We lease bench assembly equipment to small electronics, lamp and appliance workshops, and our own technicians service it at the customer's site.
Customers now lay reactive hot melt by hand gun, with uneven beads, so we want a benchtop robot that dispenses hot melt glue along taught paths.

1. Quantity: 300 a year. It is a middle-priced product; purchase price and cost of repair both count.
2. Working range 300 x 300 x 100 mm, at 500 mm/s in the plane and 300 mm/s vertically. Paths must repeat within 0.1 mm.
3. It takes 10 kg of work and fixture, with parts up to 80 mm tall. The vertical axis carries 3 kg, full dispensing head included.
4. It uses the trade's 310 ml aluminium cartridge: 47 mm diameter, 215 mm long, nose thread M15 x 1.5. The glue needs up to 150 °C. Shop air is 5 bar; pressurised parts must stand 6 bar.
5. Beads start and stop on command. If power fails, the glue shuts off and the head does not drop.
6. An emergency stop removes drive power even if one of its contacts has failed.
7. Supply is 230 V single phase, 380 W at most.
8. Bench space is 650 mm wide, 600 mm deep and 650 mm high, hoses included and mains plug excluded. Two people must be able to lift it: 45 kg at most.
9. Surfaces that operators handle, cartridge changes included, should stay below 60 °C.
10. A technician with hand tools must be able to replace any drive motor, the electronics or the dispensing head with the frame left standing.

The designer's answer:

## What each axis has to push

I choose 3 m/s², which reaches 500 mm/s in 42 mm (0.5² / (2 x 3)). The table moves 10 kg of work and about 1.1 kg of its own: 33 N. The cross axis moves the 3 kg head load and an estimated 3.3 kg of carriage and vertical unit: 19 N. Lifting 3 kg takes 29 N, plus 9 N to accelerate. So 60 N per axis covers all three, with room for friction. Should 3 kg ever come on top of a 2.3 kg filled slide, the weight is 52 N, and little is left for acceleration.

## Move the work, not the bridge

A travelling bridge would have to accelerate its own beam and columns. An arm standing at the middle of one side of the field would need at least 335 mm of reach to the far corners, with a hot head and its hoses at the tip. I fix the bridge and slide the table under it: Y carries only the work, X carries the vertical unit.

## One belt drive, used three times

A screw of 10 mm lead would turn at 3,000 rpm for 500 mm/s, where a stepper has little torque left. A 20-tooth pulley of 3 mm pitch moves 60 mm a turn, so 500 rpm is enough. The 1.2 N m stepper gives about 0.57 N m there; on a 9.55 mm radius that is 60 N.

The 15 mm belt is set to 35 N a span. That keeps the slack side taut up to 70 N, and loads the shaft with 70 N against its 75 N limit. A span may only lie between 30 N, where 60 N of drive slackens it, and 37.5 N, so its tension must be gauged at every setting. The motor's 125 N at standstill is therefore not usable force. The idler's plate slides 6 mm inward to let the belt over the flanges, and a jack screw draws it out.

Table and carriage each run on two 12 mm rails with four blocks, the head on 9 mm rails. All 6.3 kg of the carriage taken at the nozzle, 192 mm ahead of the X rail seats, makes 12 N m, or 180 N on each rail at 66 mm spacing. That is light duty for size 12, whose carriages are rated at over 2 kN each.

The vertical motor has a spring-applied 2 N m brake: 209 N at the pulley against 29 N of weight. It acts through the belt, so a broken belt would let the head fall.

## A beam with two hollows

A closed box resists twist better, but leaves rails, belt and motor outside. I use an H section, 110 mm high and 102 mm deep. Rails and belt lie in the front hollow, motor and harness in the rear one. Two bars reach forward above and below a flat stainless cover. The beam bolts between 25 x 105 mm hollow columns with M6 screws, and 6 mm dowels set it square. Its twist under the overhanging head must be measured.

## Keeping glue out of the table drive

The Y bed is sunk into the base under a folded cover. The saddle's cheeks pass round the cover with 2 mm to spare at its sides and 1 mm under its edges, so no slot faces upward. The 8 mm table spans 146 mm between its screw rows; 100 N in the middle bends it about 0.016 mm (FL³/48EI). It has twenty M4 threads on a 40 mm grid.

## Melting the whole cartridge

A tank and heated hose would hold more glue, but would expose a moisture-curing adhesive at every refill. I heat the cartridge where it is used. It stands in an aluminium sleeve of 47.6 mm bore with a 100 W foil; a 70 W rod heats the block below. Each has its own sensor and thermal cut-off.

At 6 bar the 1.2 mm sleeve wall sees 12 MPa (0.6 x 23.8 / 1.2). The cap pulls up with 1.04 kN, which a flange passes to four M3 screws, 260 N each. Laminate parts separate the block from the slide.

## Cutting the bead

Switching cartridge air alone would leave pressure in the glue and draw strings. A needle shuts on a seat close to the nozzle instead. A 14 mm piston lifts it 1 mm with 73 N at 5 bar; air and a spring close it. About 14 mm³ of glue remains below the seat and may ooze.

## Processes for 300 sets

This volume doesn't repay moulds. Covers are laser-cut steel, most of them bent. Beam, columns, Y bed and vertical base are extruded 6063, sawn and then milled at seats, holes and notches; the beam needs 132 m of profile a year. The chassis is laser-cut 6061, and the moving plates and blocks are milled from the same alloy. The valve's body and cylinder are milled, its round parts turned.

## Power, leads and stop

Mains ends at a 24 V, 350 W supply in the base. Motion takes 6 A and heat 7.2 A, 317 W together. The stop's two contacts each hold one of two relays in series before the drivers. The harness climbs the left column, runs through the beam and crosses to the carriage in a chain of 18 mm bend radius. The temperature and air controls sit in a box on the left column. Its leads and hoses are stacked in height and stay within 25 mm of the column's back. One behind another they would take 42 mm, and a 300 mm deep fixture run fully forward would make the robot about 610 mm deep. The shop's air hose must turn within the same 25 mm: a bend of 13 mm, which 4 mm polyurethane tube allows.

## Building and servicing

The order is chassis and electronics, Y drive, shell and nose, saddle and cover, left column, beam, right column, vertical unit, harness, head, table, side box. The electronics tray comes down through a hatch and the Y motor through a notch, so the robot must be tipped for these. To slacken a belt, its clamp screws are reached under that axis's cover. The Y jack screw lies behind the nose, and the X jack screw is reached through the left column with the side box lifted out. The X motor is behind the beam's back cover; the Z motor is under the hood, and the slide must be raised and propped first. All motors have plug-in leads, since a fixed lead would have to be drawn out through column and base. Four screws beside the barrel free the head.

## Check against the brief

1. Quantity: the processes suit it. Purchase price and cost of repair: not costed; both must be worked out before release.
2. Range: met; buffers leave 304, 304 and 102 mm of travel, and the working stroke stays inside them. The field reaches 198 mm in front of the table's centre but only 102 mm behind, so a 300 mm deep fixture must sit 48 mm forward. Speed: met by calculation. Repeatability: to be tested; there are no encoders, so lost steps show only at homing.
3. Loads: the drives and the table meet them by calculation; the beam's twist is to be measured. Part height: met with the head up, where the nozzle clears 104 mm and the solenoid's lead about 120 mm. With the head at its lowest the heater block hangs only about 25 mm above the table and the lead about 73 mm, so no tall part may stand behind a low bead.
4. Cartridge and air: met by size; 150 °C and 6 bar are to be tested. A change needs about 690 mm of free height with the head down.
5. Shut-off and holding: met in principle; oozing and brake drop to be tested.
6. Stop: met by the two relays; to be proved on the first machine.
7. Power: met if the supply is at least 84% efficient (317 / 380), which its maker's data must show before it is ordered.
8. Space: met in use at 585 mm wide, about 526 mm deep with hoses and 580 mm high, and at about 596 mm deep with a 300 mm deep fixture run fully forward; missed by 1 mm over that fixture's whole sweep, and during a cartridge change, which needs the 690 mm named above. From its foremost place to homing the table travels 301 mm, so the fixture sweeps 601 mm (300 + 301); one 299 mm deep fits. At homing its rear edge stands 30 mm behind the columns, 5 mm beyond the hoses, and any wall must stand clear of it. Mass: met at an estimated 38 kg.
9. Surface temperature: missed. Only 1 mm of felt fits under the barrel's jacket, which should reach about 100 °C at the top setting. The cap, screwed to the heated sleeve, and the bare heater block get hotter still. Cartridges are changed with gloves and with insulated tongs, which are to grip the 11 mm of cartridge above the sleeve and aren't in the model yet; a thicker barrel would hide the head's screws.
10. Service: met for the head and for the X and Z motors with their plug-in leads; missed for the electronics and the Y motor, for which the robot must be tipped.

## Next

The model that follows has none of these changes yet. All four hold up its release.

1. Hang the slide on a constant-force spring slightly stronger than its loaded weight, so that it stays up without the belt. The drive must then push it down. Room for the spring's drum under the hood, and a spring that outlives the strokes, have still to be found.
2. Add a removable guard round barrel and heater block and an insulating grip on the cap, and choose the tongs; test all three against 60 °C. How far the guard must stand off, and how it leaves plugs, hoses and the head's screws within reach, has still to be worked out.
3. Bring the electronics tray out through the shell's side and the Y motor out at the back, with nose and motor lid screwed within a key's reach. The openings must leave the shell stiff, and the tray needs a new seat; neither is worked out.
4. Ask the buyer whether 690 mm of height can be free for cartridge changes, whether fixtures may be limited to 299 mm of depth, and whether tall parts can be kept from behind low beads.

design.py (build123d, millimetres) builds the pieces and their assembly, and ends with product, the parts list, where each made piece names the folder of its shop programs. Its other words: bodies: what moves as one, the first standing still; joins: how the copies of a body hold; joints: a tree, each at 0 in the pose drawn; stops: copies that meet at the end of a range; couples: gears, screws, belts and cables; springs: their two ends; cables: drawn only; order: each copy with the way it comes from, and how far; show: about six seconds of the product at work; yearly: how many are made in a year; spec: the ratings, loads, sizes and flows of such a product; drives: what moves each axis; tools: tool points with their payload. Part 1 of 5:

FILE: design.py
"""Benchtop three-axis hot melt dispensing robot, 300 x 300 x 100 mm."""

import math
from collections import defaultdict, namedtuple
from contextlib import contextmanager
from functools import cache

from build123d import *


# Sheet and threads
STEEL, THIN = 1.5, 1.2
EDGE_BREAK, MILL_BREAK = 0.3, 0.2  # of cut and of milled edges that a hand meets, before the coat
PITCH = {3: 0.5, 4: 0.7, 5: 0.8, 6: 1, 8: 1.25}
CLEAR = {3: 3.4, 4: 4.5, 5: 5.5, 6: 6.6}
SUNK = {3: 6.72, 4: 8.96, 5: 11.2}  # heads of ISO 10642
CLINCH = {3: 4.2, 4: 5.4}  # holes for clinch nuts
POINT = math.tan(math.radians(31))  # a drill's point, as a share of its radius
LEAD_IN = math.tan(math.radians(20))  # the slope on which an O-ring or a cartridge enters its bore
DOWELS = {4: (10, 6), 6: (16, 9.5)}  # ISO 2338: length, and how deep it is pressed in
PRESS, SLIP = -0.02, 0.02  # the reamed holes of a dowel
DOWEL_SLOT = 7  # of two dowels far apart, the second stands in a slot this long and only points its piece

# Base: the origin is on the floor, midway between the columns' front faces
BASE_HALF, BASE_FRONT, BASE_REAR, BASE_TOP, SHOULDER = 220, -347, 105, 123, 15
FOOT_D, FOOT_H, FOOT_X, FOOT_YS = 30, 13, 205, (-308, 52)
INSIDE = BASE_HALF - STEEL
CHASSIS_T = 8
DECK = FOOT_H + CHASSIS_T
CHASSIS_REAR = BASE_REAR - STEEL
BLOCK_T, BLOCK_TOP, BLOCK_SCREW_Y, BLOCK_SCREW_ZS = 16, 106, 22.5, (46, 78)  # column blocks
BLOCK_X = INSIDE - BLOCK_T / 2
WALL_T, WALL_WINDOWS, WINDOW_Z = 10, ((-130, 110), (0, 30), (130, 110)), (27, 75)  # cross wall
WALL_Y, WALL_SCREW_XS, WALL_DOWEL_X = STEEL - WALL_T / 2, (-195, -45, 45, 195), 207
POST_Y, POST_HALF, POST_WINDOWS = -280, 195, ((-110, 110), (0, 64), (110, 110))  # the bed post reaches out to the front feet
POST_SCREW_XS, POST_DOWEL_X, BED_SCREW_V = (-175, -44, 44, 175), 187, 24
LUG_YS, LUG_W, LUG_H, LUG_SCREW_X, LUG_SCREW_YS = (-295, -20), 19, 15, 207, (-280, -157.5, -35)
WAY_W, WAY_H, WAY_Z = 50, 26, 62  # cable way into the columns
INLET_X, FAN_X, REAR_Z, FAN_HOLES, PANEL_EARTH_X = 140, -120, 64, 50, 95  # rear panel
FUSE_X, FUSE_ZS = -58, (48, 78)  # drives and heaters
MOTOR_WAY_HALF, MOTOR_WAY_Y, LID_RIM, LID_SCREW_YS = 32, 32, 14, (40, 94)  # the Y motor drops out through the chassis

# Nose
SLOPE, NOSE_Y, NOSE_TUCK, NOSE_TOP_Y, BAND_Z, CHIN_LEAN = 53, -393, -338, -351, 48, 10
NOSE_TOP = BASE_TOP - STEEL - 0.2
BROW_Z = NOSE_TOP - (NOSE_TOP_Y - NOSE_Y) * math.tan(math.radians(SLOPE))
CHIN_Y = NOSE_Y + (BAND_Z - DECK) * math.tan(math.radians(CHIN_LEAN))
NOSE_FLANGE_Y, NOSE_SCREW_Y, NOSE_SCREW_XS = -326, -336, (-170, -60, 60, 170)
NOSE_SEAM = BASE_FRONT - 0.5
NOSE_RELIEF = 1  # behind the seam the bottom flange clears the shell's coated sides
CONTROL_DOWN, SOCKET_DOWN = 29, 13.5
LAMP_X, PROGRAM_X, SELECTOR_X, BUTTON_PITCH, STOP_X = -28, 3.5, 44, 41, 177
PURGE_X, START_X = SELECTOR_X + BUTTON_PITCH, SELECTOR_X + 2 * BUTTON_PITCH
USB_X, USB_HOLES, PENDANT_X, PENDANT_HOLES = 75, 30, 134, 25

# Electrics in the base, on a tray that comes out through a hatch in the chassis
HATCH_HALF, HATCH_Y, TRAY_T, TRAY_RIM, TRAY_SCREW_XS = 198.5, (-260, -30), 2, (3, 12), (-170, -60, 60, 170)
SUPPLY_AT, SUPPLY_HOLES = (138, -150), (50, 150)
DRIVER_X, DRIVER_YS, DRIVER_HOLES = -140, (-222, -150, -78), 88
EARTH_AT = (115, 35)
BOARD_AT, BOARD_W, BOARD_L, BOARD_T, BOARD_R, BOARD_HOLES, STANDOFF = (0, -165), 140, 160, 1.6, 2, (130, 150), 8
BOARD_PLUGS = {  # where each plug stands on the board
    "lamp": (-50, -71), "program": (-24, -71), "selector": (2, -71), "purge": (15, -71), "start": (28, -71), "stop": (41, -71),
    "usb": (61, -52), "pendant": (61, -32), "supply": (61, 30),
    "y signal": (-61, -55), "y power": (-61, -36), "x signal": (-61, -17), "x power": (-61, 2), "z signal": (-61, 21), "z power": (-61, 40),
    "fan": (-50, 71), "air": (-37, 71), "valve": (-24, 71), "brake": (-11, 71), "z home": (4, 71), "x home": (20, 71), "y home": (36, 71),
}

# One belt drive for all axes: u along the travel toward the motor, v across, w up from the bed's floor
FLOOR, CARRY_W, SADDLE_T, SADDLE_HALF = 6, 29, 7, 44
MOTOR_S, MOTOR_L, MOTOR_HOLES, MOTOR_PILOT, SHAFT_D, SHAFT_L, BRAKE_L = 56.4, 56, 47.14, 38.1, 8, 30, 29  # NEMA 23; the shaft fills the pulley
TEETH, TOOTH_PITCH, BELT_WIDE, BELT_W, BELT_BACK, BELT_LAND, TOOTH_H = 20, 3, 15, 15, 0.8, 0.38, 1.15  # HTD 3M
PITCH_R = TEETH * TOOTH_PITCH / 2 / math.pi
LONG_HALF, SHORT_HALF = 186, 102  # half the distance between pulley and idler
IDLER_D, IDLER_FLANGE, IDLER_L, IDLER_RIM, IDLER_W = 16, 22, 17.2, 0.8, 6.4
BEARING_BORE, BEARING_D, BEARING_B, BEARING_SINK = 5, 11, 5, 0.6  # 685
PIN_SEAT, PIN_COLLAR, CLIP_GROOVE, CLIP_T = 6, 6.8, 4, 0.7
CLIP_W = IDLER_W + IDLER_L - BEARING_SINK + 0.1
TENSIONER_U, TENSIONER_HALF, TENSIONER_T, TENSIONER_V, TENSION_WAY = (-16, 10), 22, 6, 17, (6, 2)  # inward, to pass the belt over the flanges, and outward
JACK_U, JACK_S, JACK_HALF, JACK_V = -26.5, 7, 14, 9
CLAMP_HALF, CLAMP_LOW, CLAMP_FACE, CLAMP_BACK, JAW_BACK = 18, 1.5, 9.2, 17.4, 4.2
CLAMP_SCREW_U, CLAMP_SCREW_V, JAW_SCREW_U, JAW_SCREW_W, GROOVE_D, GROOVE_DEEP, CLAMP_SEAT = 5, 13.8, 12, 10.5, 2.5, 1.1, 1.1
SENSOR_V, SENSOR_HOLES, LONG_SENSOR_U, SHORT_SENSOR_U = -17, 19, 150, 60
FLAG_HALF, FLAG_LOW, FLAG_SCREW_U, FLAG_SCREW_V, LONG_FLAG_U = 10, 11, 5, -8, -11  # home is 1 before the buffer, beyond the working stroke
BUFFER_D, BUFFER_T, BUFFER_V, STROKE = 8, 3, 20, 152
END_U = STROKE + SADDLE_HALF + BUFFER_T
LIP = 1.5
RAIL_12 = dict(length=395, wide=12, high=8, pitch=25, sink=4.5, top=13, gap=3, block=27, long=34.7, steel=21.7, holes=(15, 20), deep=3.5)
RAIL_9 = dict(length=175, wide=9, high=6.5, pitch=20, sink=3.5, top=10, gap=2, block=20, long=28.9, steel=18.9, holes=(10, 15), deep=3)
LONG_BLOCK_U, SHORT_BLOCK_U = 26.5, 20
SEAT_12, SEAT_9 = CARRY_W - RAIL_12["top"], CARRY_W - RAIL_9["top"]

# Y axis
Y_MID, Y_FLOOR, Y_POSE = -118, 100, -3
BED_HALF, BED_WIDE, BED_WALL, BED_RIM, Y_RAIL_V = 217, 63, 8, 28, 38
Y_COVER_HALF, Y_COVER_WIDE, Y_COVER_TOP, Y_COVER_LIP, Y_COVER_SCREW = 219, 66, 49, 12, (204, 51)
Y_END_SCREW = (210, 59)
CHEEK_IN, CHEEK_OUT, CHEEK_R, TABLE_W = 68, 78, 6, 53
TABLE_X, TABLE_Y, TABLE_T, GRID, TABLE_SCREW = 192, 140, 8, 40, (33, 73)

# Columns and X axis
COLUMN_W, COLUMN_D, COLUMN_Z, CAP_T = 25, 105, (20, 451.5), STEEL
GROOVE_Y, GROOVE_W, BOLT_Y, BOLT_ZS, KEY_HOLE = 24, 2.5, 38.5, (32, 91), 11
COLUMN_IN, COLUMN_OUT, CHAMBERS = 5, 4, ((-49.5, -30), (-27, 27), (30, 49.5))
CAP_SCREW, CRADLE_SCREW_ZS = (12.5, 49), (375, 438)
COLUMN_DOWEL_Z, BEAM_DOWEL = sum(BOLT_ZS) / 2, (11.5, 38)
BEAM_Z, BEAM_HALF, BEAM_WALL, BEAM_FRONT, X_FLOOR, X_POSE = 394, 55, 5, 3, 42, -16
X_RAIL_V, BEAM_BOLT, BEAM_BOSS, X_GRIP = 33, (20, 46), (12, 41), 1
X_COVER_HALF, X_COVER_WIDE, X_COVER_SCREW = 217, 39, (212, 22.5)
X_END_SCREW_U, BACK_SCREW_US, BACK_SLOT = 209, (-210, 0, 210), (20, 72)
BAR_HALF, BAR_T, BAR_SCREW_U, BAR_BOLT_U = 36, 8.5, LONG_BLOCK_U, 15
BAR_V = BEAM_HALF - BEAM_WALL - 1 - BAR_T / 2
CHAIN_Y, CHAIN_W, CHAIN_H, CHAIN_R, CHAIN_WALL, LINK, CHAIN_START, CHAIN_TURN = 86, 36, 15, 18, 2.5, 17.5, -206, 107.5
CHAIN_LOW = BEAM_Z + BEAM_HALF + CHAIN_H / 2
CHAIN_HIGH = CHAIN_LOW + 2 * CHAIN_R
RISER_X, RISER_L, CHAIN_END, CHAIN_SCREW_Y = -184, 22, (8, 39), 8

# Z axis
Z_MID, Z_FLOOR, Z_POSE, Z_DOWN, Z_UP = 441, -28, -21, 30, 72
Z_BASE_U, Z_BASE_HALF, Z_LEG, Z_LEG_W, Z_RAIL_V, Z_RAIL_U, Z_RIB = (-136, 134), 40.8, 4.3, -24, 28, -46.5, (23, 35)
Z_RIB_END, Z_NOTCH, Z_STOP_V, Z_STOP_L, Z_STOP_HALF = 43, (45, 67, 24), 15.5, 12, 4.5
Z_BLOCKS_U, SLIDE_T, PAD_W = -67, 9, 50
SLIDE_HALF, SLIDE_U, TAB_HALF, TAB_END, TONGUE_HALF, UPPER_PAD_U = 39.5, (-103, -33), 21, -1, 15, (-78.5, -69)
FOOT_U, FOOT_HALF, NECK_V = (-153, -140), 35, 25
SOLENOID_U, SOLENOID_HOLES, SOLENOID_W = -121.5, 19, 42.5
HOOD_HALF, HOOD_FRONT, HOOD_BACK, HOOD_REAR, HOOD_Z = 42, -76, -4, 66, (335, 483, 580)
HOOD_SCREW_Y, HOOD_SCREW_ZS = -11, (358, 531)
LEAD_SLOT = (-51, 488, 36, 20)  # without its trim it passes the head's plugs
HOOD_WINDOW, HOOD_FLAP_Z = (36, 446), 505
SHELF_T, SHELF_X, SHELF_SCREW, SHELF_LIP = 2, (-48, 34), (6, 498), 15
P_CLIP_AT = (-30, 3)  # holds the heater leads on the shelf
P_CLIP_NYLON_D = 10  # diameter of the cable or bundle that it holds
P_CLIP_NYLON_W = 10  # width of the band
P_CLIP_NYLON_T = 1.2  # thickness of the band
P_CLIP_NYLON_BEND = 1  # inner radius of the upper leg's bend
P_CLIP_NYLON_HOLE = 4.4  # screw hole
P_CLIP_NYLON_HX = 13.0  # from the cable's axis to the screw
P_CLIP_NYLON_END = 18.0  # from the cable's axis to the legs' end

# Head: the origin is on the barrel's axis, in the heater block's top face
HEAD_Y, HEAD_Z = -113, 279
PLATE_Y, PLATE_T, PLATE_HALF, PLATE_Z, WING_HALF, WING_Z = 30, 5, 35, (-16, 170), 71, (65, 92)
PLATE_SCREW_X, PLATE_SCREW_ZS, PLATE_PITCH = 30, (16, 88), 20  # a key passes the jacket, so that the head comes off as one
MOUNT_X, BLOCK_SCREW_Z, UNION_SCREW = 25, -10.5, (54, 69.5)
SPACER_T, BODY_HALF, HEATER_FRONT, HEATER_H, HEATER_LEDGE, HEATER_BACK, HEATER_R, HEATER_CHAMFER = 3, 30, -31, 62, 21, 9, 14, 3
ROD_D, ROD_L, ROD_AT, PROBE_D, PROBE_L, PROBE_AT = 6, 30, (-15, -40), 3, 20, (-17, -54)
AIR_Y, AIR_X, AIR_ZS, AIR_RING_SEAT, GLUE_Z, GLUE_D = -24, 5.2, (-12.5, -23), (7.6, 1.4), -49, 4
CUTOUT_Z, CUTOUT_HOLES = -49, 24
FLANGE_T, FLANGE_REAR, FLANGE_SCREW = 3, 29, (21.5, 23)
JACKET_D, JACKET_WALL, JACKET_Z = 55, 1, (3.5, 172.5)
HOLDER_Z, HOLDER_FRONT, HOLDER_CHAMFER = (165, 174), -34, 4
CAP_D, CAP_Z, CAP_CEILING, CAP_MOUTH, CAP_SPARE = 58, (178, 211), 207, 5, 2.5
SLEEVE_BORE, SLEEVE_D, SLEEVE_NECK, SLEEVE_TOP, SLEEVE_THREAD, NECK_Z = 47.6, 50, 52, 194, 10, (170, 175)
COLLAR_D, COLLAR_T, COLLAR_FLAT = 54.8, 1.5, 26  # the sleeve's foot, keyed against the cap's torque
FOIL_T, FOIL_Z, PATCH_TURN, PATCH_W, PATCH_R, PATCH_TOP, LEAD_AT = 0.3, (5, 165), 50, 14, 30.5, 50, (27, 22, 8.5)  # barrel heater
CARTRIDGE_D, CARTRIDGE_L, NIPPLE_D, NIPPLE_L, NIPPLE_BORE = 47, 215, 15, 12, 9  # the trade's 310 ml aluminium cartridge, with its M15 x 1.5 nose
GASKET_T, GASKET_SQUEEZE = 2, 0.4
CARTRIDGE_TOP = CAP_CEILING - GASKET_T + GASKET_SQUEEZE
CARTRIDGE_LOW = CARTRIDGE_TOP - CARTRIDGE_L
ADAPTER_D, ADAPTER_H, ADAPTER_FLATS, NIPPLE_RING_SEAT, NIPPLE_RELIEF = 20, 15.4, (18, 7), (14.2, 1.6), 2.5
SPIGOT_D, SPIGOT_L, SPIGOT_GROOVE, SPIGOT_RING = 10, 11, (7.5, 2), 7
ADAPTER_LOW = CARTRIDGE_LOW - ADAPTER_H
PLUG_X, PLUG_Y, BRACKET_X, BRACKET_FRONT, BRACKET_SCREW_X = 46, 17, (34, 60), 3.5, 66.5

# Valve: the origin is on the needle's axis, between body and cylinder
VALVE_Y, VALVE_Z, VALVE_HALF, VALVE_FRONT, VALVE_REAR, BODY_H, CYLINDER_H = -53, -29, 11, -12, 22, 37, 24
VALVE_SCREW, VALVE_HEEL, VALVE_RELIEF, VALVE_RELIEF_Z = (6.35, -5), 6, 1.5, (-13, 6)
CYLINDER_REAR = VALVE_REAR - 0.1  # the body alone bears on the block; thick O-rings bridge the gap
NEEDLE_D, NEEDLE_TOP, LIFT, PISTON_BORE, PISTON_Z, CYLINDER_FLOOR, CYLINDER_SCREW_Y = 3, 16, 1, 14, (8, 13.5), 4.5, 15
NEEDLE_GROOVE, NEEDLE_CLIP_T = 2.3, 0.6  # DIN 6799
NEEDLE_CLIPS = (PISTON_Z[0] - NEEDLE_CLIP_T, PISTON_Z[1])
GLAND_D, GLAND_T, RING_SEAT, RING_DEEP = 8, 2, 5.5, 2.9
SEAT_HEX, SEAT_Z, SEAT_BORE, SEAT_HOLE, SEAT_CONE = 12, (-49, -42, -27.5), 4.5, 1.5, -45
SEAT_TAP = SEAT_Z[2] + BODY_H + 1.5
SEAT_EDGE = SEAT_CONE - (SEAT_BORE - SEAT_HOLE) / 2 * POINT
NUT_D, NUT_Z, NUT_THREAD, NOZZLE_TIP, NOZZLE_FLANGE, NOZZLE_BORE = 13, (-54, -42.5), 7.7, -56, 2.8, 0.5
VALVE_CAP_HEX, VALVE_CAP_H, VALVE_CAP_THREAD, VALVE_CAP_IN, SPRING_Z, ADJUSTER_Z, ADJUSTER_D = 18, 5, 16, 6, 23, (35, 45), 10
SPRING_D, SPRING_WIRE, SPRING_FREE = 10, 1, 14

# Side box and cradle
BOX_X, BOX_Y, BOX_Z, BOX_R, BOX_BROW, BOX_FLANGE = (-337, -257), (-48, 102), (263, 478), 12, 3, 16
BOX_SCREW_XS, BOX_SCREW_IN = (-313, -275), 10
FACE_X, DISPLAY_Z, REGULATOR_Z, GAUGE_Z, KNOB_Z, VACUUM_X, OUTLET_X = -293, 436, 368, 318.5, 280, -306, -286
RELAYS_AT, RELAY_HOLES, AIR_VALVE_AT, AIR_VALVE_HOLES = ((58, 380), (58, 443)), 47.6, (55, 300), 22
STRIP_AT, STRIP_HOLES, MANIFOLD_AT, MANIFOLD_HOLES = (17, 372), 72, (85, 300), 46
HEAT_SWITCH_AT, BOX_GROMMETS, GROMMET_D, BOX_AIR = (-308, 440), ((-293, 385), (-318, 370)), 16, ((-310, 345), (-280, 345))
CRADLE_LEFT, CRADLE_TOP, CRADLE_LOW, CRADLE_LIP_Z, CRADLE_LIPS = -340, 452, 356, 338, (12, 22, 8.5)

RIGHT, BACK, UP = Vector(1, 0, 0), Vector(0, 1, 0), Vector(0, 0, 1)
LEFT, FRONT, DOWN = -RIGHT, -BACK, -UP
BOTH = (-1, 1)
ADD, CUT = Mode.ADD, Mode.SUBTRACT
STANDING = (Align.CENTER, Align.CENTER, Align.MIN)

Y_DRIVE = Plane((0, Y_MID, Y_FLOOR), x_dir=BACK, z_dir=UP).location
X_DRIVE = Plane((0, X_FLOOR, BEAM_Z), x_dir=RIGHT, z_dir=FRONT).location
Z_DRIVE = Plane((X_POSE, Z_FLOOR, Z_MID), x_dir=UP, z_dir=FRONT).location
CARRIAGE = Pos(X_POSE, 0, 0)
HEAD = Pos(X_POSE, HEAD_Y, HEAD_Z)
VALVE = HEAD * Pos(0, VALVE_Y, VALVE_Z)
PANEL = Pos(0, NOSE_TOP_Y, NOSE_TOP) * Rot(SLOPE, 0, 0)
CHIN = Pos(0, NOSE_Y, BAND_Z) * Rot(90 + CHIN_LEAN, 0, 0)
BOX_FACE = Pos(0, BOX_Y[0], 0) * Rot(90, 0, 0)
BOX_REAR = Pos(0, BOX_Y[1], 0) * Rot(-90, 0, 0) * Rot(0, 0, 180)
REAR = Pos(0, BASE_REAR, 0) * Rot(-90, 0, 0) * Rot(0, 0, 180)


# Features that many pieces share

def block(x0, x1, y0, y1, z0, z1, mode=ADD):
    with Locations(((x0 + x1) / 2, (y0 + y1) / 2, (z0 + z1) / 2)):
        Box(abs(x1 - x0), abs(y1 - y0), abs(z1 - z0), mode=mode)


def disc(d, z0, z1, mode=ADD):
    with Locations((0, 0, min(z0, z1))):
        Cylinder(d / 2, abs(z1 - z0), align=STANDING, mode=mode)


def facing(points, way):
    return Locations(*[Plane(p, z_dir=way).location for p in points])


def grid(dx, dy, z, x=0, y=0):
    """The corners of a rectangle, from its half sides."""
    return [(x + i * dx, y + j * dy, z) for i in BOTH for j in BOTH]


Drilling = namedtuple("Drilling", "points way d depth blind counterbore countersink pitch")
DRILLINGS = []  # the programs take their holes from here


def holes(points, way, d, depth, blind=False, counterbore=None, countersink=None, pitch=None):
    """Drilled from the points along way; a blind hole ends in the drill's point."""
    DRILLINGS.append(Drilling([Vector(p) for p in points], way, d, depth, blind, counterbore, countersink, pitch))
    with facing(points, way):
        disc(d, 0, depth, CUT)
        if blind:
            with Locations((0, 0, depth)):
                Cone(d / 2, 0, d / 2 * POINT, align=STANDING, mode=CUT)
        if counterbore:
            disc(counterbore[0], 0, counterbore[1], CUT)
        if countersink:
            Cone(countersink / 2, d / 2, (countersink - d) / 2, align=STANDING, mode=CUT)


def tapped(points, way, m, depth, blind=False, pitch=None):
    pitch = pitch or PITCH[m]
    if blind:
        holes(points, way, m - pitch, depth + 3 * pitch, blind=True)
    holes(points, way, m, depth, pitch=pitch)


def dowel_seats(points, way, d):
    holes(points, way, d + PRESS, DOWELS[d][1])
    holes(points, way, d - 0.2, DOWELS[d][1] + 0.5, blind=True)


def outline(corners, radius=0):
    """A polygon; a corner may bring its own radius as a third number."""
    with BuildSketch() as sketch:
        points = [c[:2] for c in corners]
        area = sum(a[0] * b[1] - a[1] * b[0] for a, b in zip(points, points[1:] + points[:1]))
        Polygon(*(points if area > 0 else points[::-1]), align=None)
        for c in corners:
            if r := c[2] if len(c) > 2 else radius:
                fillet(sketch.vertices().sort_by_distance(c[:2])[0], r)
    return sketch.sketch


def rounded(x0, x1, y0, y1, radius=0):
    return outline([(x0, y0), (x1, y0), (x1, y1), (x0, y1)], radius)


def mirrored(half):
    """A section that is symmetric about its second axis, from its right half."""
    return half + [(-c[0], *c[1:]) for c in half[::-1] if c[0]]


def folded(corners, t, r=None):
    """The section of a bent sheet with the inside radius r; the metal lies left of the corners."""
    r = r or t
    ways = [(Vector(b) - Vector(a)).normalized() for a, b in zip(corners, corners[1:])]
    near, far = [], []
    for c, a, b in zip(corners, ways[:1] + ways, ways + ways[-1:]):
        inner, turn = Vector(c) + UP.cross(a + b) * (t / (1 + a.dot(b))), a.cross(b).Z
        radii = (0, 0) if abs(turn) < 1e-9 else (r + t, r) if turn > 0 else (r, r + t)
        near.append((*c, radii[0]))
        far.append((inner.X, inner.Y, radii[1]))
    return outline(near + far[::-1])


def along_x(sketch, x0, x1, mode=ADD):
    """Extrudes a sketch in y and z."""
    extrude(Plane.YZ.offset(x0) * sketch, x1 - x0, dir=RIGHT, mode=mode)


def along_y(sketch, y0, y1, mode=ADD):
    """Extrudes a sketch in x and z."""
    extrude(Plane.XZ.offset(-y0) * sketch, y1 - y0, dir=BACK, mode=mode)


def along_z(sketch, z0, z1, mode=ADD, on=Location()):
    extrude(on * Pos(0, 0, z0) * sketch, z1 - z0, dir=Plane(on).z_dir, mode=mode)


def turned(*profile, mode=ADD):
    """Revolves (diameter, z) corners about z."""
    revolve(Plane.XZ * outline([(d / 2, *rest) for d, *rest in profile]), Axis.Z, mode=mode)


def lead_in(mouth, d, z):
    """A cone from the mouth at z down into a bore."""
    turned((0, z), (mouth, z), (d, z - (mouth - d) / 2 / LEAD_IN), (0, z - (mouth - d) / 2 / LEAD_IN), mode=CUT)


def hexagon(flats, z0, z1, mode=ADD):
    along_z(outline([(flats / 3 ** 0.5 * math.cos(k * math.pi / 3), flats / 3 ** 0.5 * math.sin(k * math.pi / 3)) for k in range(6)]), z0, z1, mode)


def slot(x, y, long, wide):
    with BuildSketch() as sketch:
        with Locations((x, y)):
            SlotOverall(max(long, wide), min(long, wide), rotation=0 if long > wide else 90)
    return sketch.sketch


def break_edges(sheet, t, edge, where=lambda middle: True):
    """Breaks the edges that have been cut so far, on both faces of a sheet; the laser takes the piece with edge 0."""
    if edge:
        cuts = [f for f in sheet.faces() if f.area < t * f.outer_wire().length / 2 and where(f.center())]
        chamfer([e for f in cuts for e in f.edges() if e.length > t + 0.01], edge)


def spots(frame, points):
    return [(frame * Pos(p)).position for p in points]


# Base

FEET = [(s * FOOT_X, y, FOOT_H) for s in BOTH for y in FOOT_YS]
BLOCK_FOOT_SCREWS = grid(BLOCK_X, BLOCK_SCREW_Y + 8, FOOT_H, y=COLUMN_D / 2)
WALL_FOOT_SCREWS = [(x, y, FOOT_H) for y, xs in ((WALL_Y, WALL_SCREW_XS), (POST_Y, POST_SCREW_XS)) for x in xs]
LID_SCREWS = [(s * (MOTOR_WAY_HALF + LID_RIM / 2), y, FOOT_H) for s in BOTH for y in LID_SCREW_YS]
SHELL_SCREWS = [(s * LUG_SCREW_X, y, FOOT_H) for s in BOTH for y in LUG_SCREW_YS]
NOSE_SCREWS = [(x, NOSE_SCREW_Y, FOOT_H) for x in NOSE_SCREW_XS]
SUPPLY_SCREWS = grid(SUPPLY_HOLES[0] / 2, SUPPLY_HOLES[1] / 2, FOOT_H, *SUPPLY_AT)
DRIVER_SCREWS = [(DRIVER_X + s * DRIVER_HOLES / 2, y, FOOT_H) for y in DRIVER_YS for s in BOTH]
BOARD_SCREWS = grid(BOARD_HOLES[0] / 2, BOARD_HOLES[1] / 2, FOOT_H, *BOARD_AT)
TRAY_SCREWS = [(x, y + s * TRAY_RIM[1] / 2, FOOT_H) for x in TRAY_SCREW_XS for s, y in zip(BOTH, HATCH_Y)]
COLUMN_BOLTS = [(s * BOLT_Y, z) for s in BOTH for z in BOLT_ZS]  # from the column's middle
COLUMN_DOWELS = [(s * BOLT_Y, COLUMN_DOWEL_Z) for s in BOTH]
BLOCK_SCREWS = [(s * BLOCK_X, z) for s in BOTH for z in BLOCK_SCREW_ZS]
CHASSIS_SLOTS = [(WALL_DOWEL_X, WALL_Y, FOOT_H), (POST_DOWEL_X, POST_Y, FOOT_H)]


def raised(points, dz):
    return [(x, y, z + dz) for x, y, z in points]


def make_chassis():
    with BuildPart() as chassis:
        along_z(rounded(0.2 - INSIDE, INSIDE - 0.2, BASE_FRONT + 1, CHASSIS_REAR, 2), FOOT_H, DECK)
        along_z(rounded(-HATCH_HALF, HATCH_HALF, *HATCH_Y, 4), FOOT_H, DECK, CUT)
        along_z(rounded(-MOTOR_WAY_HALF, MOTOR_WAY_HALF, MOTOR_WAY_Y, BASE_REAR + 4, 4), FOOT_H, DECK, CUT)
        holes([(-x, y, z) for x, y, z in CHASSIS_SLOTS], UP, 4 + SLIP, CHASSIS_T)  # the left dowels place the cross wall and the bed post
        holes(CHASSIS_SLOTS, UP, 3.4, CHASSIS_T)  # the right ones point them, in slots that start from a drilled hole
        for x, y, _ in CHASSIS_SLOTS:
            along_z(slot(x, y, DOWEL_SLOT, 4 + SLIP), FOOT_H, DECK, CUT)
        tapped(FEET, UP, 8, CHASSIS_T)
        holes(BLOCK_FOOT_SCREWS + WALL_FOOT_SCREWS, UP, CLEAR[5], CHASSIS_T, countersink=SUNK[5])
        holes(SHELL_SCREWS + NOSE_SCREWS, UP, CLEAR[4], CHASSIS_T, countersink=SUNK[4])
        tapped(TRAY_SCREWS + LID_SCREWS + [(*EARTH_AT, FOOT_H)], UP, 4, CHASSIS_T)
    return chassis.part


def make_tray():
    half, low = HATCH_HALF + TRAY_RIM[0], FOOT_H - TRAY_T
    with BuildPart() as tray:
        along_z(rounded(-half, half, HATCH_Y[0] - TRAY_RIM[1], HATCH_Y[1] + TRAY_RIM[1], 4), low, FOOT_H)
        for k in range(-5, 6):  # air comes in under the board
            along_z(slot(BOARD_AT[0], BOARD_AT[1] + 12 * k, 90, 4), low, FOOT_H, CUT)
        holes(TRAY_SCREWS + SUPPLY_SCREWS, DOWN, CLEAR[4], TRAY_T)
        holes(DRIVER_SCREWS, DOWN, CLINCH[4], TRAY_T)
        holes(BOARD_SCREWS, DOWN, CLEAR[3], TRAY_T)
    return tray.part


def make_motor_lid():
    half = MOTOR_WAY_HALF + LID_RIM
    with BuildPart() as lid:
        along_z(rounded(-half, half, MOTOR_WAY_Y - 4, CHASSIS_REAR, 4), FOOT_H - TRAY_T, FOOT_H)
        holes(LID_SCREWS, DOWN, CLEAR[4], TRAY_T)
    return lid.part


def make_column_block():
    half = COLUMN_D / 2 - STEEL
    with BuildPart() as piece:
        block(-BLOCK_T / 2, BLOCK_T / 2, -half, half, DECK, BLOCK_TOP)
        along_x(slot(0, WAY_Z, WAY_W, WAY_H), -BLOCK_T / 2, BLOCK_T / 2, CUT)
        tapped([(BLOCK_T / 2, y, z) for y, z in COLUMN_BOLTS], LEFT, 6, BLOCK_T)
        dowel_seats([(BLOCK_T / 2, y, z) for y, z in COLUMN_DOWELS], LEFT, 6)
        tapped([(0, s * (BLOCK_SCREW_Y + 8), DECK) for s in BOTH], UP, 5, 10, blind=True)
        for s in BOTH:
            tapped([(0, s * half, z) for z in BLOCK_SCREW_ZS], FRONT * s, 5, 12, blind=True)
    return piece.part


def bed_bearer(half, windows, foot_xs, dowel_x):
    """An upright plate that carries the Y bed, with windows for cables and air."""
    top = Y_FLOOR - FLOOR
    block(-half, half, -WALL_T / 2, WALL_T / 2, DECK, top)
    for x, wide in windows:
        along_y(rounded(x - wide / 2, x + wide / 2, *WINDOW_Z, 8), -WALL_T / 2, WALL_T / 2, CUT)
    tapped([(x, 0, DECK) for x in foot_xs], UP, 5, 10, blind=True)
    tapped([(s * BED_SCREW_V, 0, top) for s in BOTH], DOWN, 5, 12, blind=True)
    dowel_seats([(s * dowel_x, 0, DECK) for s in BOTH], UP, 4)
    dowel_seats([(0, 0, top)], DOWN, 4)


def make_cross_wall():
    with BuildPart() as wall:
        bed_bearer(INSIDE - 0.5, WALL_WINDOWS, WALL_SCREW_XS, WALL_DOWEL_X)
        holes([(x, -WALL_T / 2, z) for x, z in BLOCK_SCREWS], BACK, CLEAR[5], WALL_T)
    return wall.part


def make_bed_post():
    with BuildPart() as post:
        bed_bearer(POST_HALF, POST_WINDOWS, POST_SCREW_XS, POST_DOWEL_X)
    return post.part


def make_shell(edge=EDGE_BREAK):
    with BuildPart() as shell:
        along_y(folded([(BASE_HALF, FOOT_H), (BASE_HALF, BASE_TOP), (-BASE_HALF, BASE_TOP), (-BASE_HALF, FOOT_H)], STEEL, SHOULDER - STEEL), BASE_FRONT, BASE_REAR)
        break_edges(shell, STEEL, edge)
        along_z(rounded(-BED_WIDE - 0.6, BED_WIDE + 0.6, Y_MID - END_U - 0.5, Y_MID + END_U + 0.5, 1), BASE_TOP - STEEL, BASE_TOP, CUT)
        holes(grid(Y_END_SCREW[1], Y_END_SCREW[0], BASE_TOP, y=Y_MID), DOWN, 5.5, STEEL)
        for s in BOTH:
            holes([(s * BASE_HALF, COLUMN_D / 2 + y, z) for y, z in COLUMN_BOLTS + COLUMN_DOWELS], LEFT * s, 7.5, STEEL)
            along_x(slot(COLUMN_D / 2, WAY_Z, WAY_W + 2, WAY_H + 2), s * INSIDE, s * BASE_HALF, CUT)
    return shell.part


LUG_MID = sum(LUG_YS) / 2


def make_shell_lug():
    with BuildPart() as lug:
        along_y(folded([(-LUG_W, 0), (0, 0), (0, LUG_H)], STEEL), LUG_YS[0] - LUG_MID, LUG_YS[1] - LUG_MID)
        holes([(LUG_SCREW_X - INSIDE, y - LUG_MID, 0) for y in LUG_SCREW_YS], UP, CLINCH[4], STEEL)
    return lug.part


NOSE_LINE = [(NOSE_TOP_Y, NOSE_TOP), (NOSE_Y, BROW_Z), (NOSE_Y, BAND_Z), (CHIN_Y, DECK)]


def d_shell(wide, high):
    lean = high * math.tan(math.radians(10))
    return outline(mirrored([(wide / 2 - lean, -high / 2), (wide / 2, high / 2)]), high / 4)


def make_nose(edge=EDGE_BREAK):
    corner, sine = SHOULDER - STEEL, math.sin(math.radians(SLOPE))
    low = (BASE_TOP - SHOULDER - NOSE_TOP) / sine
    with BuildPart() as nose:
        along_x(folded([(NOSE_TUCK, NOSE_TOP), *NOSE_LINE, (NOSE_FLANGE_Y, DECK)], STEEL), -INSIDE, INSIDE)
        for s in BOTH:  # the top corners follow the shell's shoulders, and are relieved for the bend
            along_z(outline([(s * (INSIDE - corner), -2.5), (s * (INSIDE - 6), -3.6), (s * (INSIDE - 1.6), low + 7), (s * INSIDE, low), (s * BASE_HALF, low), (s * BASE_HALF, 10), (s * (INSIDE - corner), 10)]), -13, 1, CUT, PANEL)
            block(s * (INSIDE - NOSE_RELIEF), s * INSIDE, NOSE_SEAM, NOSE_FLANGE_Y, DECK, DECK + STEEL, CUT)
        break_edges(nose, STEEL, edge, where=lambda middle: middle.Z > BASE_TOP - SHOULDER and abs(middle.X) > INSIDE - corner + 1)  # the reliefs; below them the cheeks are welded on
        inward = -Plane(PANEL).z_dir
        for x, d in ((LAMP_X, 8.2), (SELECTOR_X, 22.3), (PURGE_X, 22.3), (START_X, 22.3), (STOP_X, 16.2)):
            holes(spots(PANEL, [(x, -CONTROL_DOWN, 0)]), inward, d, STEEL)
        along_z(rounded(-10.5, 10.5, -10.5, 10.5), -STEEL, 0, CUT, PANEL * Pos(PROGRAM_X, -CONTROL_DOWN))
        along_z(rounded(-7.5, 7.5, -3.7, 3.7, 0.8), -STEEL, 0, CUT, CHIN * Pos(USB_X, -SOCKET_DOWN))  # USB A
        along_z(d_shell(19, 9.6), -STEEL, 0, CUT, CHIN * Pos(PENDANT_X, -SOCKET_DOWN))  # D-sub 9
        holes(spots(CHIN, SOCKET_SCREWS), -Plane(CHIN).z_dir, 3.2, STEEL)
        holes(raised(NOSE_SCREWS, CHASSIS_T), UP, CLINCH[4], STEEL)
    return nose.part


SOCKET_SCREWS = [(x + s * pitch / 2, -SOCKET_DOWN, 0) for x, pitch in ((USB_X, USB_HOLES), (PENDANT_X, PENDANT_HOLES)) for s in BOTH]


@cache
def make_right_cheek():
    seam, knee = NOSE_SEAM, BASE_TOP - SHOULDER
    peak = NOSE_TOP_Y + (BASE_TOP - NOSE_TOP) / math.tan(math.radians(SLOPE))
    side = outline([(seam, BASE_TOP + 1), (peak, BASE_TOP + 1), (peak, BASE_TOP), (*NOSE_LINE[1], 2 * STEEL), NOSE_LINE[2], (*NOSE_LINE[3], 2 * STEEL), (seam, DECK)])
    with BuildPart() as stock:
        along_y(folded([(BASE_HALF, DECK), (BASE_HALF, BASE_TOP), (INSIDE - 2 * SHOULDER, BASE_TOP)], STEEL, SHOULDER - STEEL), NOSE_Y - 1, BASE_FRONT)
        along_x(side, BASE_HALF - SHOULDER, BASE_HALF, Mode.INTERSECT)
    with BuildPart() as cheek:  # cut square to the sheet
        add(stock.part)
        block(0, BASE_HALF, NOSE_Y, BASE_FRONT, knee, BASE_TOP, CUT)
        thicken([f for f in stock.faces().filter_by(GeomType.CYLINDER) if f.center().Z > knee and f.normal_at().Z > 0], -STEEL)
    return cheek.part


def make_left_cheek():
    with BuildPart() as cheek:
        add(make_right_cheek())
        mirror(about=Plane.YZ, mode=Mode.REPLACE)
    return cheek.part


INLET_SCREWS = [(-20, 0, 0), (20, 0, 0)]
BASE_INLET = REAR * Pos(-INLET_X, REAR_Z)
FAN_SCREWS = [(FAN_X + x, BASE_REAR, REAR_Z + z) for x, z, _ in grid(FAN_HOLES / 2, FAN_HOLES / 2, 0)]


def make_rear_panel(edge=EDGE_BREAK):
    half, top = INSIDE - 0.3, BASE_TOP - STEEL - 0.3
    with BuildPart() as panel:
        along_y(outline(mirrored([(half, FOOT_H), (half, top, SHOULDER - STEEL)])), CHASSIS_REAR, BASE_REAR)
        for k in range(-3, 4):  # fan guard
            along_y(slot(FAN_X, REAR_Z + 7 * k, 2 * round(math.sqrt(27 ** 2 - (7 * k) ** 2)), 4.5), CHASSIS_REAR, BASE_REAR, CUT)
        break_edges(panel, STEEL, edge)
        holes([(x, BASE_REAR, z) for x, z in BLOCK_SCREWS], FRONT, CLEAR[5], STEEL)
        holes(FAN_SCREWS, FRONT, CLEAR[4], STEEL)
        holes([(PANEL_EARTH_X, BASE_REAR, REAR_Z)], FRONT, CLINCH[4], STEEL)
        holes([(FUSE_X, BASE_REAR, z) for z in FUSE_ZS], FRONT, 12.2, STEEL)
        along_z(rounded(-13.75, 13.75, -23.75, 23.75, 2), -STEEL, 0, CUT, BASE_INLET)  # IEC C14 with switch and fuse
        holes(spots(BASE_INLET, INLET_SCREWS), FRONT, CLINCH[3], STEEL)
    return panel.part


# The belt drive

def rail_holes(rail):
    count = (rail["length"] - 10) // rail["pitch"] + 1
    return [(k - (count - 1) / 2) * rail["pitch"] for k in range(count)]


def block_screws(rail, u, block_u, rail_v, w):
    return [p for x, y, _ in grid(block_u, rail_v, 0, u) for p in grid(rail["holes"][0] / 2, rail["holes"][1] / 2, w, x, y)]


def pair(u, v, w, du=0, dv=0):
    return [(u + s * du, v + s * dv, w) for s in BOTH]


def drive_seats(half, sensor_u, rail, rail_v, rail_u, rib, us):
    """What a bed has for its rails, motor, tensioner and sensor. The rail at +v lies against its shoulder."""
    seat = CARRY_W - rail["top"]
    block(*us, rib, rail_v + rail["wide"] / 2, seat, seat + LIP, CUT)
    block(*us, -rib, -rail_v - rail["wide"] / 2 - 0.3, seat, seat + LIP, CUT)
    tapped([(rail_u + u, s * rail_v, seat) for u in rail_holes(rail) for s in BOTH], DOWN, 3, 7, blind=True)
    with Locations((half, 0)):
        disc(MOTOR_PILOT + 0.1, -FLOOR, 0, CUT)
    tapped(grid(MOTOR_HOLES / 2, MOTOR_HOLES / 2, 0, half), DOWN, 5, FLOOR)
    tapped(pair(-half, 0, 0, dv=TENSIONER_V) + pair(JACK_U - half, 0, 0, dv=JACK_V) + pair(sensor_u, SENSOR_V, 0, du=SENSOR_HOLES / 2), DOWN, 3, FLOOR)
    holes([(sensor_u, SENSOR_V, 0)], DOWN, 5.5, FLOOR)


def carrier_holes(rail, u, block_u, rail_v, grip, flag_u, t):
    """What a moving plate has for its blocks, belt clamp and flag."""
    holes(block_screws(rail, u, block_u, rail_v, CARRY_W + t), DOWN, CLEAR[3], t, counterbore=(6, 4 if t == SADDLE_T else 3.5))
    holes(pair(grip, CLAMP_SCREW_V, CARRY_W + t, du=CLAMP_SCREW_U), DOWN, CLEAR[3], t, counterbore=(6, 4 if t == SADDLE_T else 3.5))
    tapped(pair(flag_u, FLAG_SCREW_V, CARRY_W, du=FLAG_SCREW_U), UP, 3, t)


def make_idler():
    low, high, seat = BEARING_SINK + BEARING_B, IDLER_L - BEARING_SINK - BEARING_B, BEARING_D - 0.01
    with BuildPart() as idler:
        disc(IDLER_FLANGE, 0, IDLER_L)
        turned((IDLER_D, IDLER_RIM), (IDLER_FLANGE, IDLER_RIM), (IDLER_FLANGE, IDLER_L - IDLER_RIM), (IDLER_D, IDLER_L - IDLER_RIM), mode=CUT)
        turned((0, 0), (seat + 0.6, 0), (seat, 0.3), (seat, low), (9, low), (9, high), (seat, high), (seat, IDLER_L - 0.3), (seat + 0.6, IDLER_L), (0, IDLER_L), mode=CUT)
    return idler.part


def make_idler_pin():
    collar, journal, top = IDLER_W + BEARING_SINK, BEARING_BORE - 0.01, CLIP_W + CLIP_T + 1.4
    with BuildPart() as pin:
        turned((0, 0.3), (PIN_SEAT - 0.6, 0.3), (PIN_SEAT + 0.025, 0.8), (PIN_SEAT + 0.025, TENSIONER_T), (PIN_COLLAR, TENSIONER_T), (PIN_COLLAR, collar),
               (journal, collar), (journal, top - 0.3), (journal - 0.6, top), (0, top))
        turned((CLIP_GROOVE, CLIP_W), (6, CLIP_W), (6, CLIP_W + 0.8), (CLIP_GROOVE, CLIP_W + 0.8), mode=CUT)  # DIN 6799
    return pin.part


def make_idler_spacer():
    with BuildPart() as spacer:
        disc(PIN_COLLAR, 0, IDLER_L - 2 * (BEARING_SINK + BEARING_B))
        disc(BEARING_BORE + 0.1, 0, IDLER_L, CUT)
    return spacer.part


def make_tensioner():
    with BuildPart() as plate:
        along_z(rounded(*TENSIONER_U, -TENSIONER_HALF, TENSIONER_HALF, 3), 0, TENSIONER_T)
        holes([(0, 0, TENSIONER_T)], DOWN, PIN_SEAT, TENSIONER_T)
        for s in BOTH:
            along_z(slot((TENSION_WAY[1] - TENSION_WAY[0]) / 2, s * TENSIONER_V, sum(TENSION_WAY) + 3.6, 3.6), 0, TENSIONER_T, CUT)
        tapped([(TENSIONER_U[0], 0, TENSIONER_T / 2)], RIGHT, 3, 9, blind=True)
    return plate.part


def make_jack_lug():
    with BuildPart() as lug:
        block(-JACK_S / 2, JACK_S / 2, -JACK_HALF, JACK_HALF, 0, JACK_S)
        holes(pair(0, 0, JACK_S, dv=JACK_V), DOWN, CLEAR[3], JACK_S)
        holes([(-JACK_S / 2, 0, TENSIONER_T / 2)], RIGHT, CLEAR[3], JACK_S)
    return lug.part


JAW_SCREWS = [(s * JAW_SCREW_U, JAW_BACK, BELT_W + t * JAW_SCREW_W) for s in BOTH for t in BOTH]
GROOVES = [(k + 0.5) * TOOTH_PITCH for k in range(-CLAMP_HALF // TOOTH_PITCH, CLAMP_HALF // TOOTH_PITCH)]


def make_belt_clamp():
    with BuildPart() as clamp:
        block(-CLAMP_HALF, CLAMP_HALF, CLAMP_FACE, CLAMP_BACK, CLAMP_LOW, CARRY_W)
        block(-CLAMP_HALF, CLAMP_HALF, CLAMP_FACE, CLAMP_FACE + CLAMP_SEAT, BELT_W - 7.7, BELT_W + 7.7, CUT)  # a little shallower than the belt is thick
        tapped([(u, CLAMP_FACE, w) for u, _, w in JAW_SCREWS], BACK, 3, CLAMP_BACK - CLAMP_FACE)
        tapped(pair(0, CLAMP_SCREW_V, CARRY_W, du=CLAMP_SCREW_U), DOWN, 3, 7, blind=True)
    return clamp.part


def make_belt_jaw():
    with BuildPart() as jaw:
        block(-CLAMP_HALF, CLAMP_HALF, JAW_BACK, CLAMP_FACE, CLAMP_LOW, CARRY_W - 0.5)
        with Locations([(u, CLAMP_FACE - GROOVE_DEEP + GROOVE_D / 2) for u in GROOVES]):
            disc(GROOVE_D, 0, CARRY_W, CUT)
        holes([(u, CLAMP_FACE, w) for u, _, w in JAW_SCREWS], FRONT, CLEAR[3], CLAMP_FACE - JAW_BACK)
    return jaw.part


def make_flag():
    with BuildPart() as flag:
        along_x(folded([(FLAG_SCREW_V + 4, CARRY_W), (SENSOR_V - THIN / 2, CARRY_W), (SENSOR_V - THIN / 2, FLAG_LOW)], THIN), -FLAG_HALF, FLAG_HALF)
        holes(pair(0, FLAG_SCREW_V, CARRY_W, du=FLAG_SCREW_U), DOWN, CLEAR[3], THIN)
    return flag.part


# Y axis

SHELL_W = BASE_TOP - Y_FLOOR
BED_SCREWS = [(y - Y_MID, s * BED_SCREW_V, 0) for y in (POST_Y, WALL_Y) for s in BOTH]
Y_RIB = (Y_RAIL_V - 6, Y_RAIL_V + 8)
BED_SECTION = mirrored([(BED_WIDE, -FLOOR, 1), (BED_WIDE, BED_RIM, 1), (BED_WIDE - BED_WALL, BED_RIM, 1), (BED_WIDE - BED_WALL, 0, 2), (Y_RIB[1], 0, 2),
                        (Y_RIB[1], SEAT_12 + LIP, 0.5), (Y_RIB[0], SEAT_12 + LIP, 0.5), (Y_RIB[0], 0, 2)])


def make_y_bed():
    with BuildPart() as bed:
        along_x(outline(BED_SECTION), -BED_HALF, BED_HALF)
        for s in BOTH:  # the ends pass under the shell
            block(s * (END_U - 0.5), s * BED_HALF, -BED_WIDE, BED_WIDE, SHELL_W - STEEL, BED_RIM, CUT)
        drive_seats(LONG_HALF, LONG_SENSOR_U, RAIL_12, Y_RAIL_V, 0, Y_RIB[0], (-BED_HALF, BED_HALF))
        tapped(grid(*Y_END_SCREW, SHELL_W - STEEL), DOWN, 4, 10, blind=True)
        holes(BED_SCREWS, DOWN, CLEAR[5], FLOOR)
        holes([(WALL_Y - Y_MID, 0, -FLOOR)], UP, 4 + SLIP, FLOOR)
        along_z(slot(POST_Y - Y_MID, 0, DOWEL_SLOT, 4 + SLIP), -FLOOR, 0, CUT)  # the second dowel only points the bed
    return bed.part


def make_y_end_block():
    top, half = Y_COVER_TOP - THIN, Y_COVER_WIDE - THIN - 0.3
    with BuildPart() as end:
        along_x(outline(mirrored([(half, SHELL_W), (half, top - 1.2), (half - 1.2, top)])), END_U, Y_COVER_HALF)
        holes(pair(Y_END_SCREW[0], 0, top, dv=Y_END_SCREW[1]), DOWN, CLEAR[4], top - SHELL_W, counterbore=(7.6, 14))
        tapped(pair(Y_COVER_SCREW[0], 0, top, dv=Y_COVER_SCREW[1]), DOWN, 4, 8, blind=True)
    return end.part


def make_y_cover(edge=EDGE_BREAK):
    low = Y_COVER_TOP - Y_COVER_LIP
    with BuildPart() as cover:
        along_x(folded([(Y_COVER_WIDE, low), (Y_COVER_WIDE, Y_COVER_TOP), (-Y_COVER_WIDE, Y_COVER_TOP), (-Y_COVER_WIDE, low)], THIN), -Y_COVER_HALF, Y_COVER_HALF)
        break_edges(cover, THIN, edge)
        holes(grid(*Y_COVER_SCREW, Y_COVER_TOP), DOWN, CLEAR[4], THIN)
    return cover.part


def make_y_saddle():
    with BuildPart() as saddle:
        along_x(outline(mirrored([(CHEEK_OUT, CARRY_W, CHEEK_R), (CHEEK_OUT, TABLE_W), (CHEEK_IN, TABLE_W), (CHEEK_IN, CARRY_W + SADDLE_T)])), -SADDLE_HALF, SADDLE_HALF)
        carrier_holes(RAIL_12, 0, LONG_BLOCK_U, Y_RAIL_V, 0, LONG_FLAG_U, SADDLE_T)
        tapped(grid(*TABLE_SCREW, TABLE_W), DOWN, 4, 9, blind=True)
        dowel_seats(pair(0, 0, TABLE_W, dv=TABLE_SCREW[1]), DOWN, 4)
    return saddle.part

def make_table():
    top = TABLE_W + TABLE_T
    with BuildPart() as table:
        along_z(rounded(-TABLE_Y / 2, TABLE_Y / 2, -TABLE_X / 2, TABLE_X / 2, 1), TABLE_W, top)
        chamfer([e for face in table.faces().filter_by(Axis.Z) for e in face.edges()], MILL_BREAK)
        tapped([(GRID * (i - 1.5), GRID * (j - 2), top) for i in range(4) for j in range(5)], DOWN, 4, TABLE_T)
        holes(grid(*TABLE_SCREW, top), DOWN, CLEAR[4], TABLE_T, counterbore=(7.6, 4.2))
        holes(pair(0, 0, TABLE_W, dv=TABLE_SCREW[1]), UP, 4 + SLIP, 4.5)
        holes(pair(0, 0, TABLE_W, dv=TABLE_SCREW[1]), UP, 3.8, 5.2, blind=True)
    return table.part


# Bridge and X axis

BEAM_BOLTS = [(s * BEAM_BOLT[0], BEAM_Z + t * BEAM_BOLT[1]) for s in BOTH for t in BOTH]  # from the column's middle
BEAM_DOWELS = [(s * BEAM_DOWEL[0], BEAM_Z + t * BEAM_DOWEL[1]) for s in BOTH for t in BOTH]  # a column uses the pair that it turns to the front
CRADLE_SCREWS = [(s * BOLT_Y, z) for s in BOTH for z in CRADLE_SCREW_ZS]
X_JACK_Y = X_FLOOR - TENSIONER_T / 2
CAP_SCREWS = [(CAP_SCREW[0], s * CAP_SCREW[1], COLUMN_Z[1]) for s in BOTH]


def column_section():
    """x runs outward from the inner face."""
    half = COLUMN_D / 2
    grooves = [(x, y + dy) for y in (GROOVE_Y, -GROOVE_Y) for x, dy in ((0, GROOVE_W / 2), (2, GROOVE_W / 2), (2, -GROOVE_W / 2), (0, -GROOVE_W / 2))]
    with BuildSketch() as section:
        add(outline([(0, -half, 1), (COLUMN_W, -half, 1), (COLUMN_W, half, 1), (0, half, 1), *grooves]))
        for y0, y1 in CHAMBERS:
            add(rounded(COLUMN_IN, COLUMN_W - COLUMN_OUT, y0, y1, 1.5), mode=CUT)
        with Locations([p[:2] for p in CAP_SCREWS]):  # screw ports
            Circle(3.4)
    return section.sketch


def make_column():
    with BuildPart() as column:
        along_z(column_section(), *COLUMN_Z)
        chamfer([e for end in column.faces().filter_by(Axis.Z) for e in end.edges()], EDGE_BREAK)
        for z in (WAY_Z, BEAM_Z):
            along_x(slot(0, z, WAY_W, WAY_H), 0, COLUMN_IN, CUT)
        bolts = COLUMN_BOLTS + BEAM_BOLTS
        holes([(0, y, z) for y, z in bolts], RIGHT, CLEAR[6], COLUMN_IN)
        holes([(0, y, z) for y, z in COLUMN_DOWELS + BEAM_DOWELS], RIGHT, 6 + SLIP, COLUMN_IN)
        holes([(COLUMN_W, y, z) for y, z in bolts], LEFT, KEY_HOLE, COLUMN_OUT, countersink=KEY_HOLE + 2 * EDGE_BREAK)
        holes([(COLUMN_W, COLUMN_D / 2 - X_JACK_Y, BEAM_Z)], LEFT, KEY_HOLE, COLUMN_OUT, countersink=KEY_HOLE + 2 * EDGE_BREAK)  # the key's way to the X belt's jack screw
        tapped([(COLUMN_W, y, z) for y, z in CRADLE_SCREWS], LEFT, 4, COLUMN_OUT)
        tapped(CAP_SCREWS, DOWN, 3, 8, blind=True)
    return column.part


def make_column_cap():
    with BuildPart() as cap:
        along_z(rounded(0, COLUMN_W, -COLUMN_D / 2, COLUMN_D / 2, 1), 0, CAP_T)
        holes([(x, y, CAP_T) for x, y, _ in CAP_SCREWS], DOWN, CLEAR[3], CAP_T)
    return cap.part


BEAM_W = (X_FLOOR - COLUMN_D, X_FLOOR - BEAM_FRONT)  # rear and front
BEAM_IN, X_RIB = BEAM_HALF - BEAM_WALL, X_RAIL_V - 6
BOSS_W = X_FLOOR - COLUMN_D / 2 - BEAM_BOLT[0]
BEAM_DOWEL_W = X_FLOOR - COLUMN_D / 2 + BEAM_DOWEL[0]
BEAM_SECTION = mirrored([
    (X_RIB, 0, 0.5), (X_RIB, SEAT_12 + LIP, 0.5), (BEAM_IN, SEAT_12 + LIP, 1), (BEAM_IN, BEAM_W[1], 0.5), (BEAM_HALF, BEAM_W[1], 1), (BEAM_HALF, BEAM_W[0], 1), (BEAM_IN, BEAM_W[0], 0.5),
    (BEAM_IN, BOSS_W - BEAM_BOSS[0] / 2, 1), (BEAM_BOSS[1], BOSS_W - BEAM_BOSS[0] / 2, 2), (BEAM_BOSS[1], BOSS_W + BEAM_BOSS[0] / 2, 2), (BEAM_IN, BOSS_W + BEAM_BOSS[0] / 2, 1), (BEAM_IN, -FLOOR, 3)])
BACK_SCREWS = [(u, s * (BEAM_HALF - BEAM_WALL / 2), BEAM_W[0]) for u in BACK_SCREW_US for s in BOTH]
CHAIN_SCREWS = [(CHAIN_START + 5, CHAIN_Y + 5 + s * 6, BEAM_Z + BEAM_HALF) for s in BOTH]
RISER = (RISER_X - RISER_L / 2, RISER_X + RISER_L / 2, X_FLOOR - CHAIN_Y - 15.5, X_FLOOR - CHAIN_Y + 16.5)


def make_beam():
    with BuildPart() as beam:
        along_x(outline(BEAM_SECTION), -BASE_HALF, BASE_HALF)
        drive_seats(LONG_HALF, LONG_SENSOR_U, RAIL_12, X_RAIL_V, 0, X_RIB, (-BASE_HALF, BASE_HALF))
        tapped(grid(X_END_SCREW_U, X_RAIL_V, SEAT_12), DOWN, 4, 8, blind=True)
        for s in BOTH:
            tapped([(s * BASE_HALF, z - BEAM_Z, X_FLOOR - COLUMN_D / 2 - y) for y, z in BEAM_BOLTS], LEFT * s, 6, 13, blind=True)
            dowel_seats(pair(s * BASE_HALF, 0, BEAM_DOWEL_W, dv=BEAM_DOWEL[1]), LEFT * s, 6)
        tapped(BACK_SCREWS, UP, 3, 7, blind=True)
        along_y(rounded(*RISER, 3.5), BEAM_BOSS[1], BEAM_HALF, CUT)  # the harness rises into the chain
        tapped([(x, BEAM_HALF, X_FLOOR - y) for x, y, _ in CHAIN_SCREWS], FRONT, 3, BEAM_WALL)
    return beam.part


def make_x_end_block():
    top, half = BEAM_W[1] - THIN, X_COVER_WIDE - 0.4
    with BuildPart() as end:
        block(END_U, BASE_HALF - 0.3, -half, half, SEAT_12, top)
        holes(pair(X_END_SCREW_U, 0, top, dv=X_RAIL_V), DOWN, CLEAR[4], top - SEAT_12, counterbore=(7.6, 12))
        tapped(pair(X_COVER_SCREW[0], 0, top, dv=X_COVER_SCREW[1]), DOWN, 4, 8, blind=True)
    return end.part


def make_beam_cover(edge=EDGE_BREAK):
    with BuildPart() as cover:
        along_z(rounded(-X_COVER_HALF, X_COVER_HALF, -X_COVER_WIDE, X_COVER_WIDE, 1), BEAM_W[1] - THIN, BEAM_W[1])
        break_edges(cover, THIN, edge)
        holes(grid(*X_COVER_SCREW, BEAM_W[1]), DOWN, CLEAR[4], THIN)
    return cover.part


def make_beam_back(edge=EDGE_BREAK):
    with BuildPart() as cover:
        along_z(rounded(0.5 - BASE_HALF, BASE_HALF - 0.5, -BEAM_HALF - 0.5, BEAM_HALF + 0.5, 1), BEAM_W[0] - THIN, BEAM_W[0])
        for k in range(-3, 4):  # vents behind the motor
            along_z(slot(LONG_HALF, 8 * k, 44, 4), BEAM_W[0] - THIN, BEAM_W[0], CUT)
        break_edges(cover, THIN, edge)
        holes(BACK_SCREWS, DOWN, 3.2, THIN)
        along_z(slot(RISER_X, 0, *BACK_SLOT), BEAM_W[0] - THIN, BEAM_W[0], CUT)  # leads and tubes of the side box
    return cover.part


def make_x_saddle():
    with BuildPart() as saddle:
        block(-SADDLE_HALF, SADDLE_HALF, 1 - BEAM_IN, BEAM_IN - 1, CARRY_W, CARRY_W + SADDLE_T)
        carrier_holes(RAIL_12, 0, LONG_BLOCK_U, X_RAIL_V, X_GRIP, LONG_FLAG_U, SADDLE_T)
        tapped(grid(BAR_SCREW_U, BAR_V, CARRY_W + SADDLE_T), DOWN, 3, SADDLE_T)
        holes(pair(0, 0, CARRY_W + SADDLE_T, dv=BAR_V), DOWN, 4 + SLIP, SADDLE_T)
    return saddle.part


BAR_H = X_FLOOR - CARRY_W - SADDLE_T - Z_FLOOR - FLOOR


def make_carriage_bar():
    with BuildPart() as bar:
        block(-BAR_HALF, BAR_HALF, -BAR_T / 2, BAR_T / 2, 0, BAR_H)
        holes(pair(0, 0, BAR_H, du=BAR_SCREW_U), DOWN, CLEAR[3], BAR_H, counterbore=(6, BAR_H - 14))
        tapped(pair(0, 0, BAR_H, du=BAR_BOLT_U), DOWN, 4, 12, blind=True)
        holes([(0, 0, BAR_H)], DOWN, 4 + PRESS, BAR_H)  # one bore, so that both dowels stand in line
    return bar.part
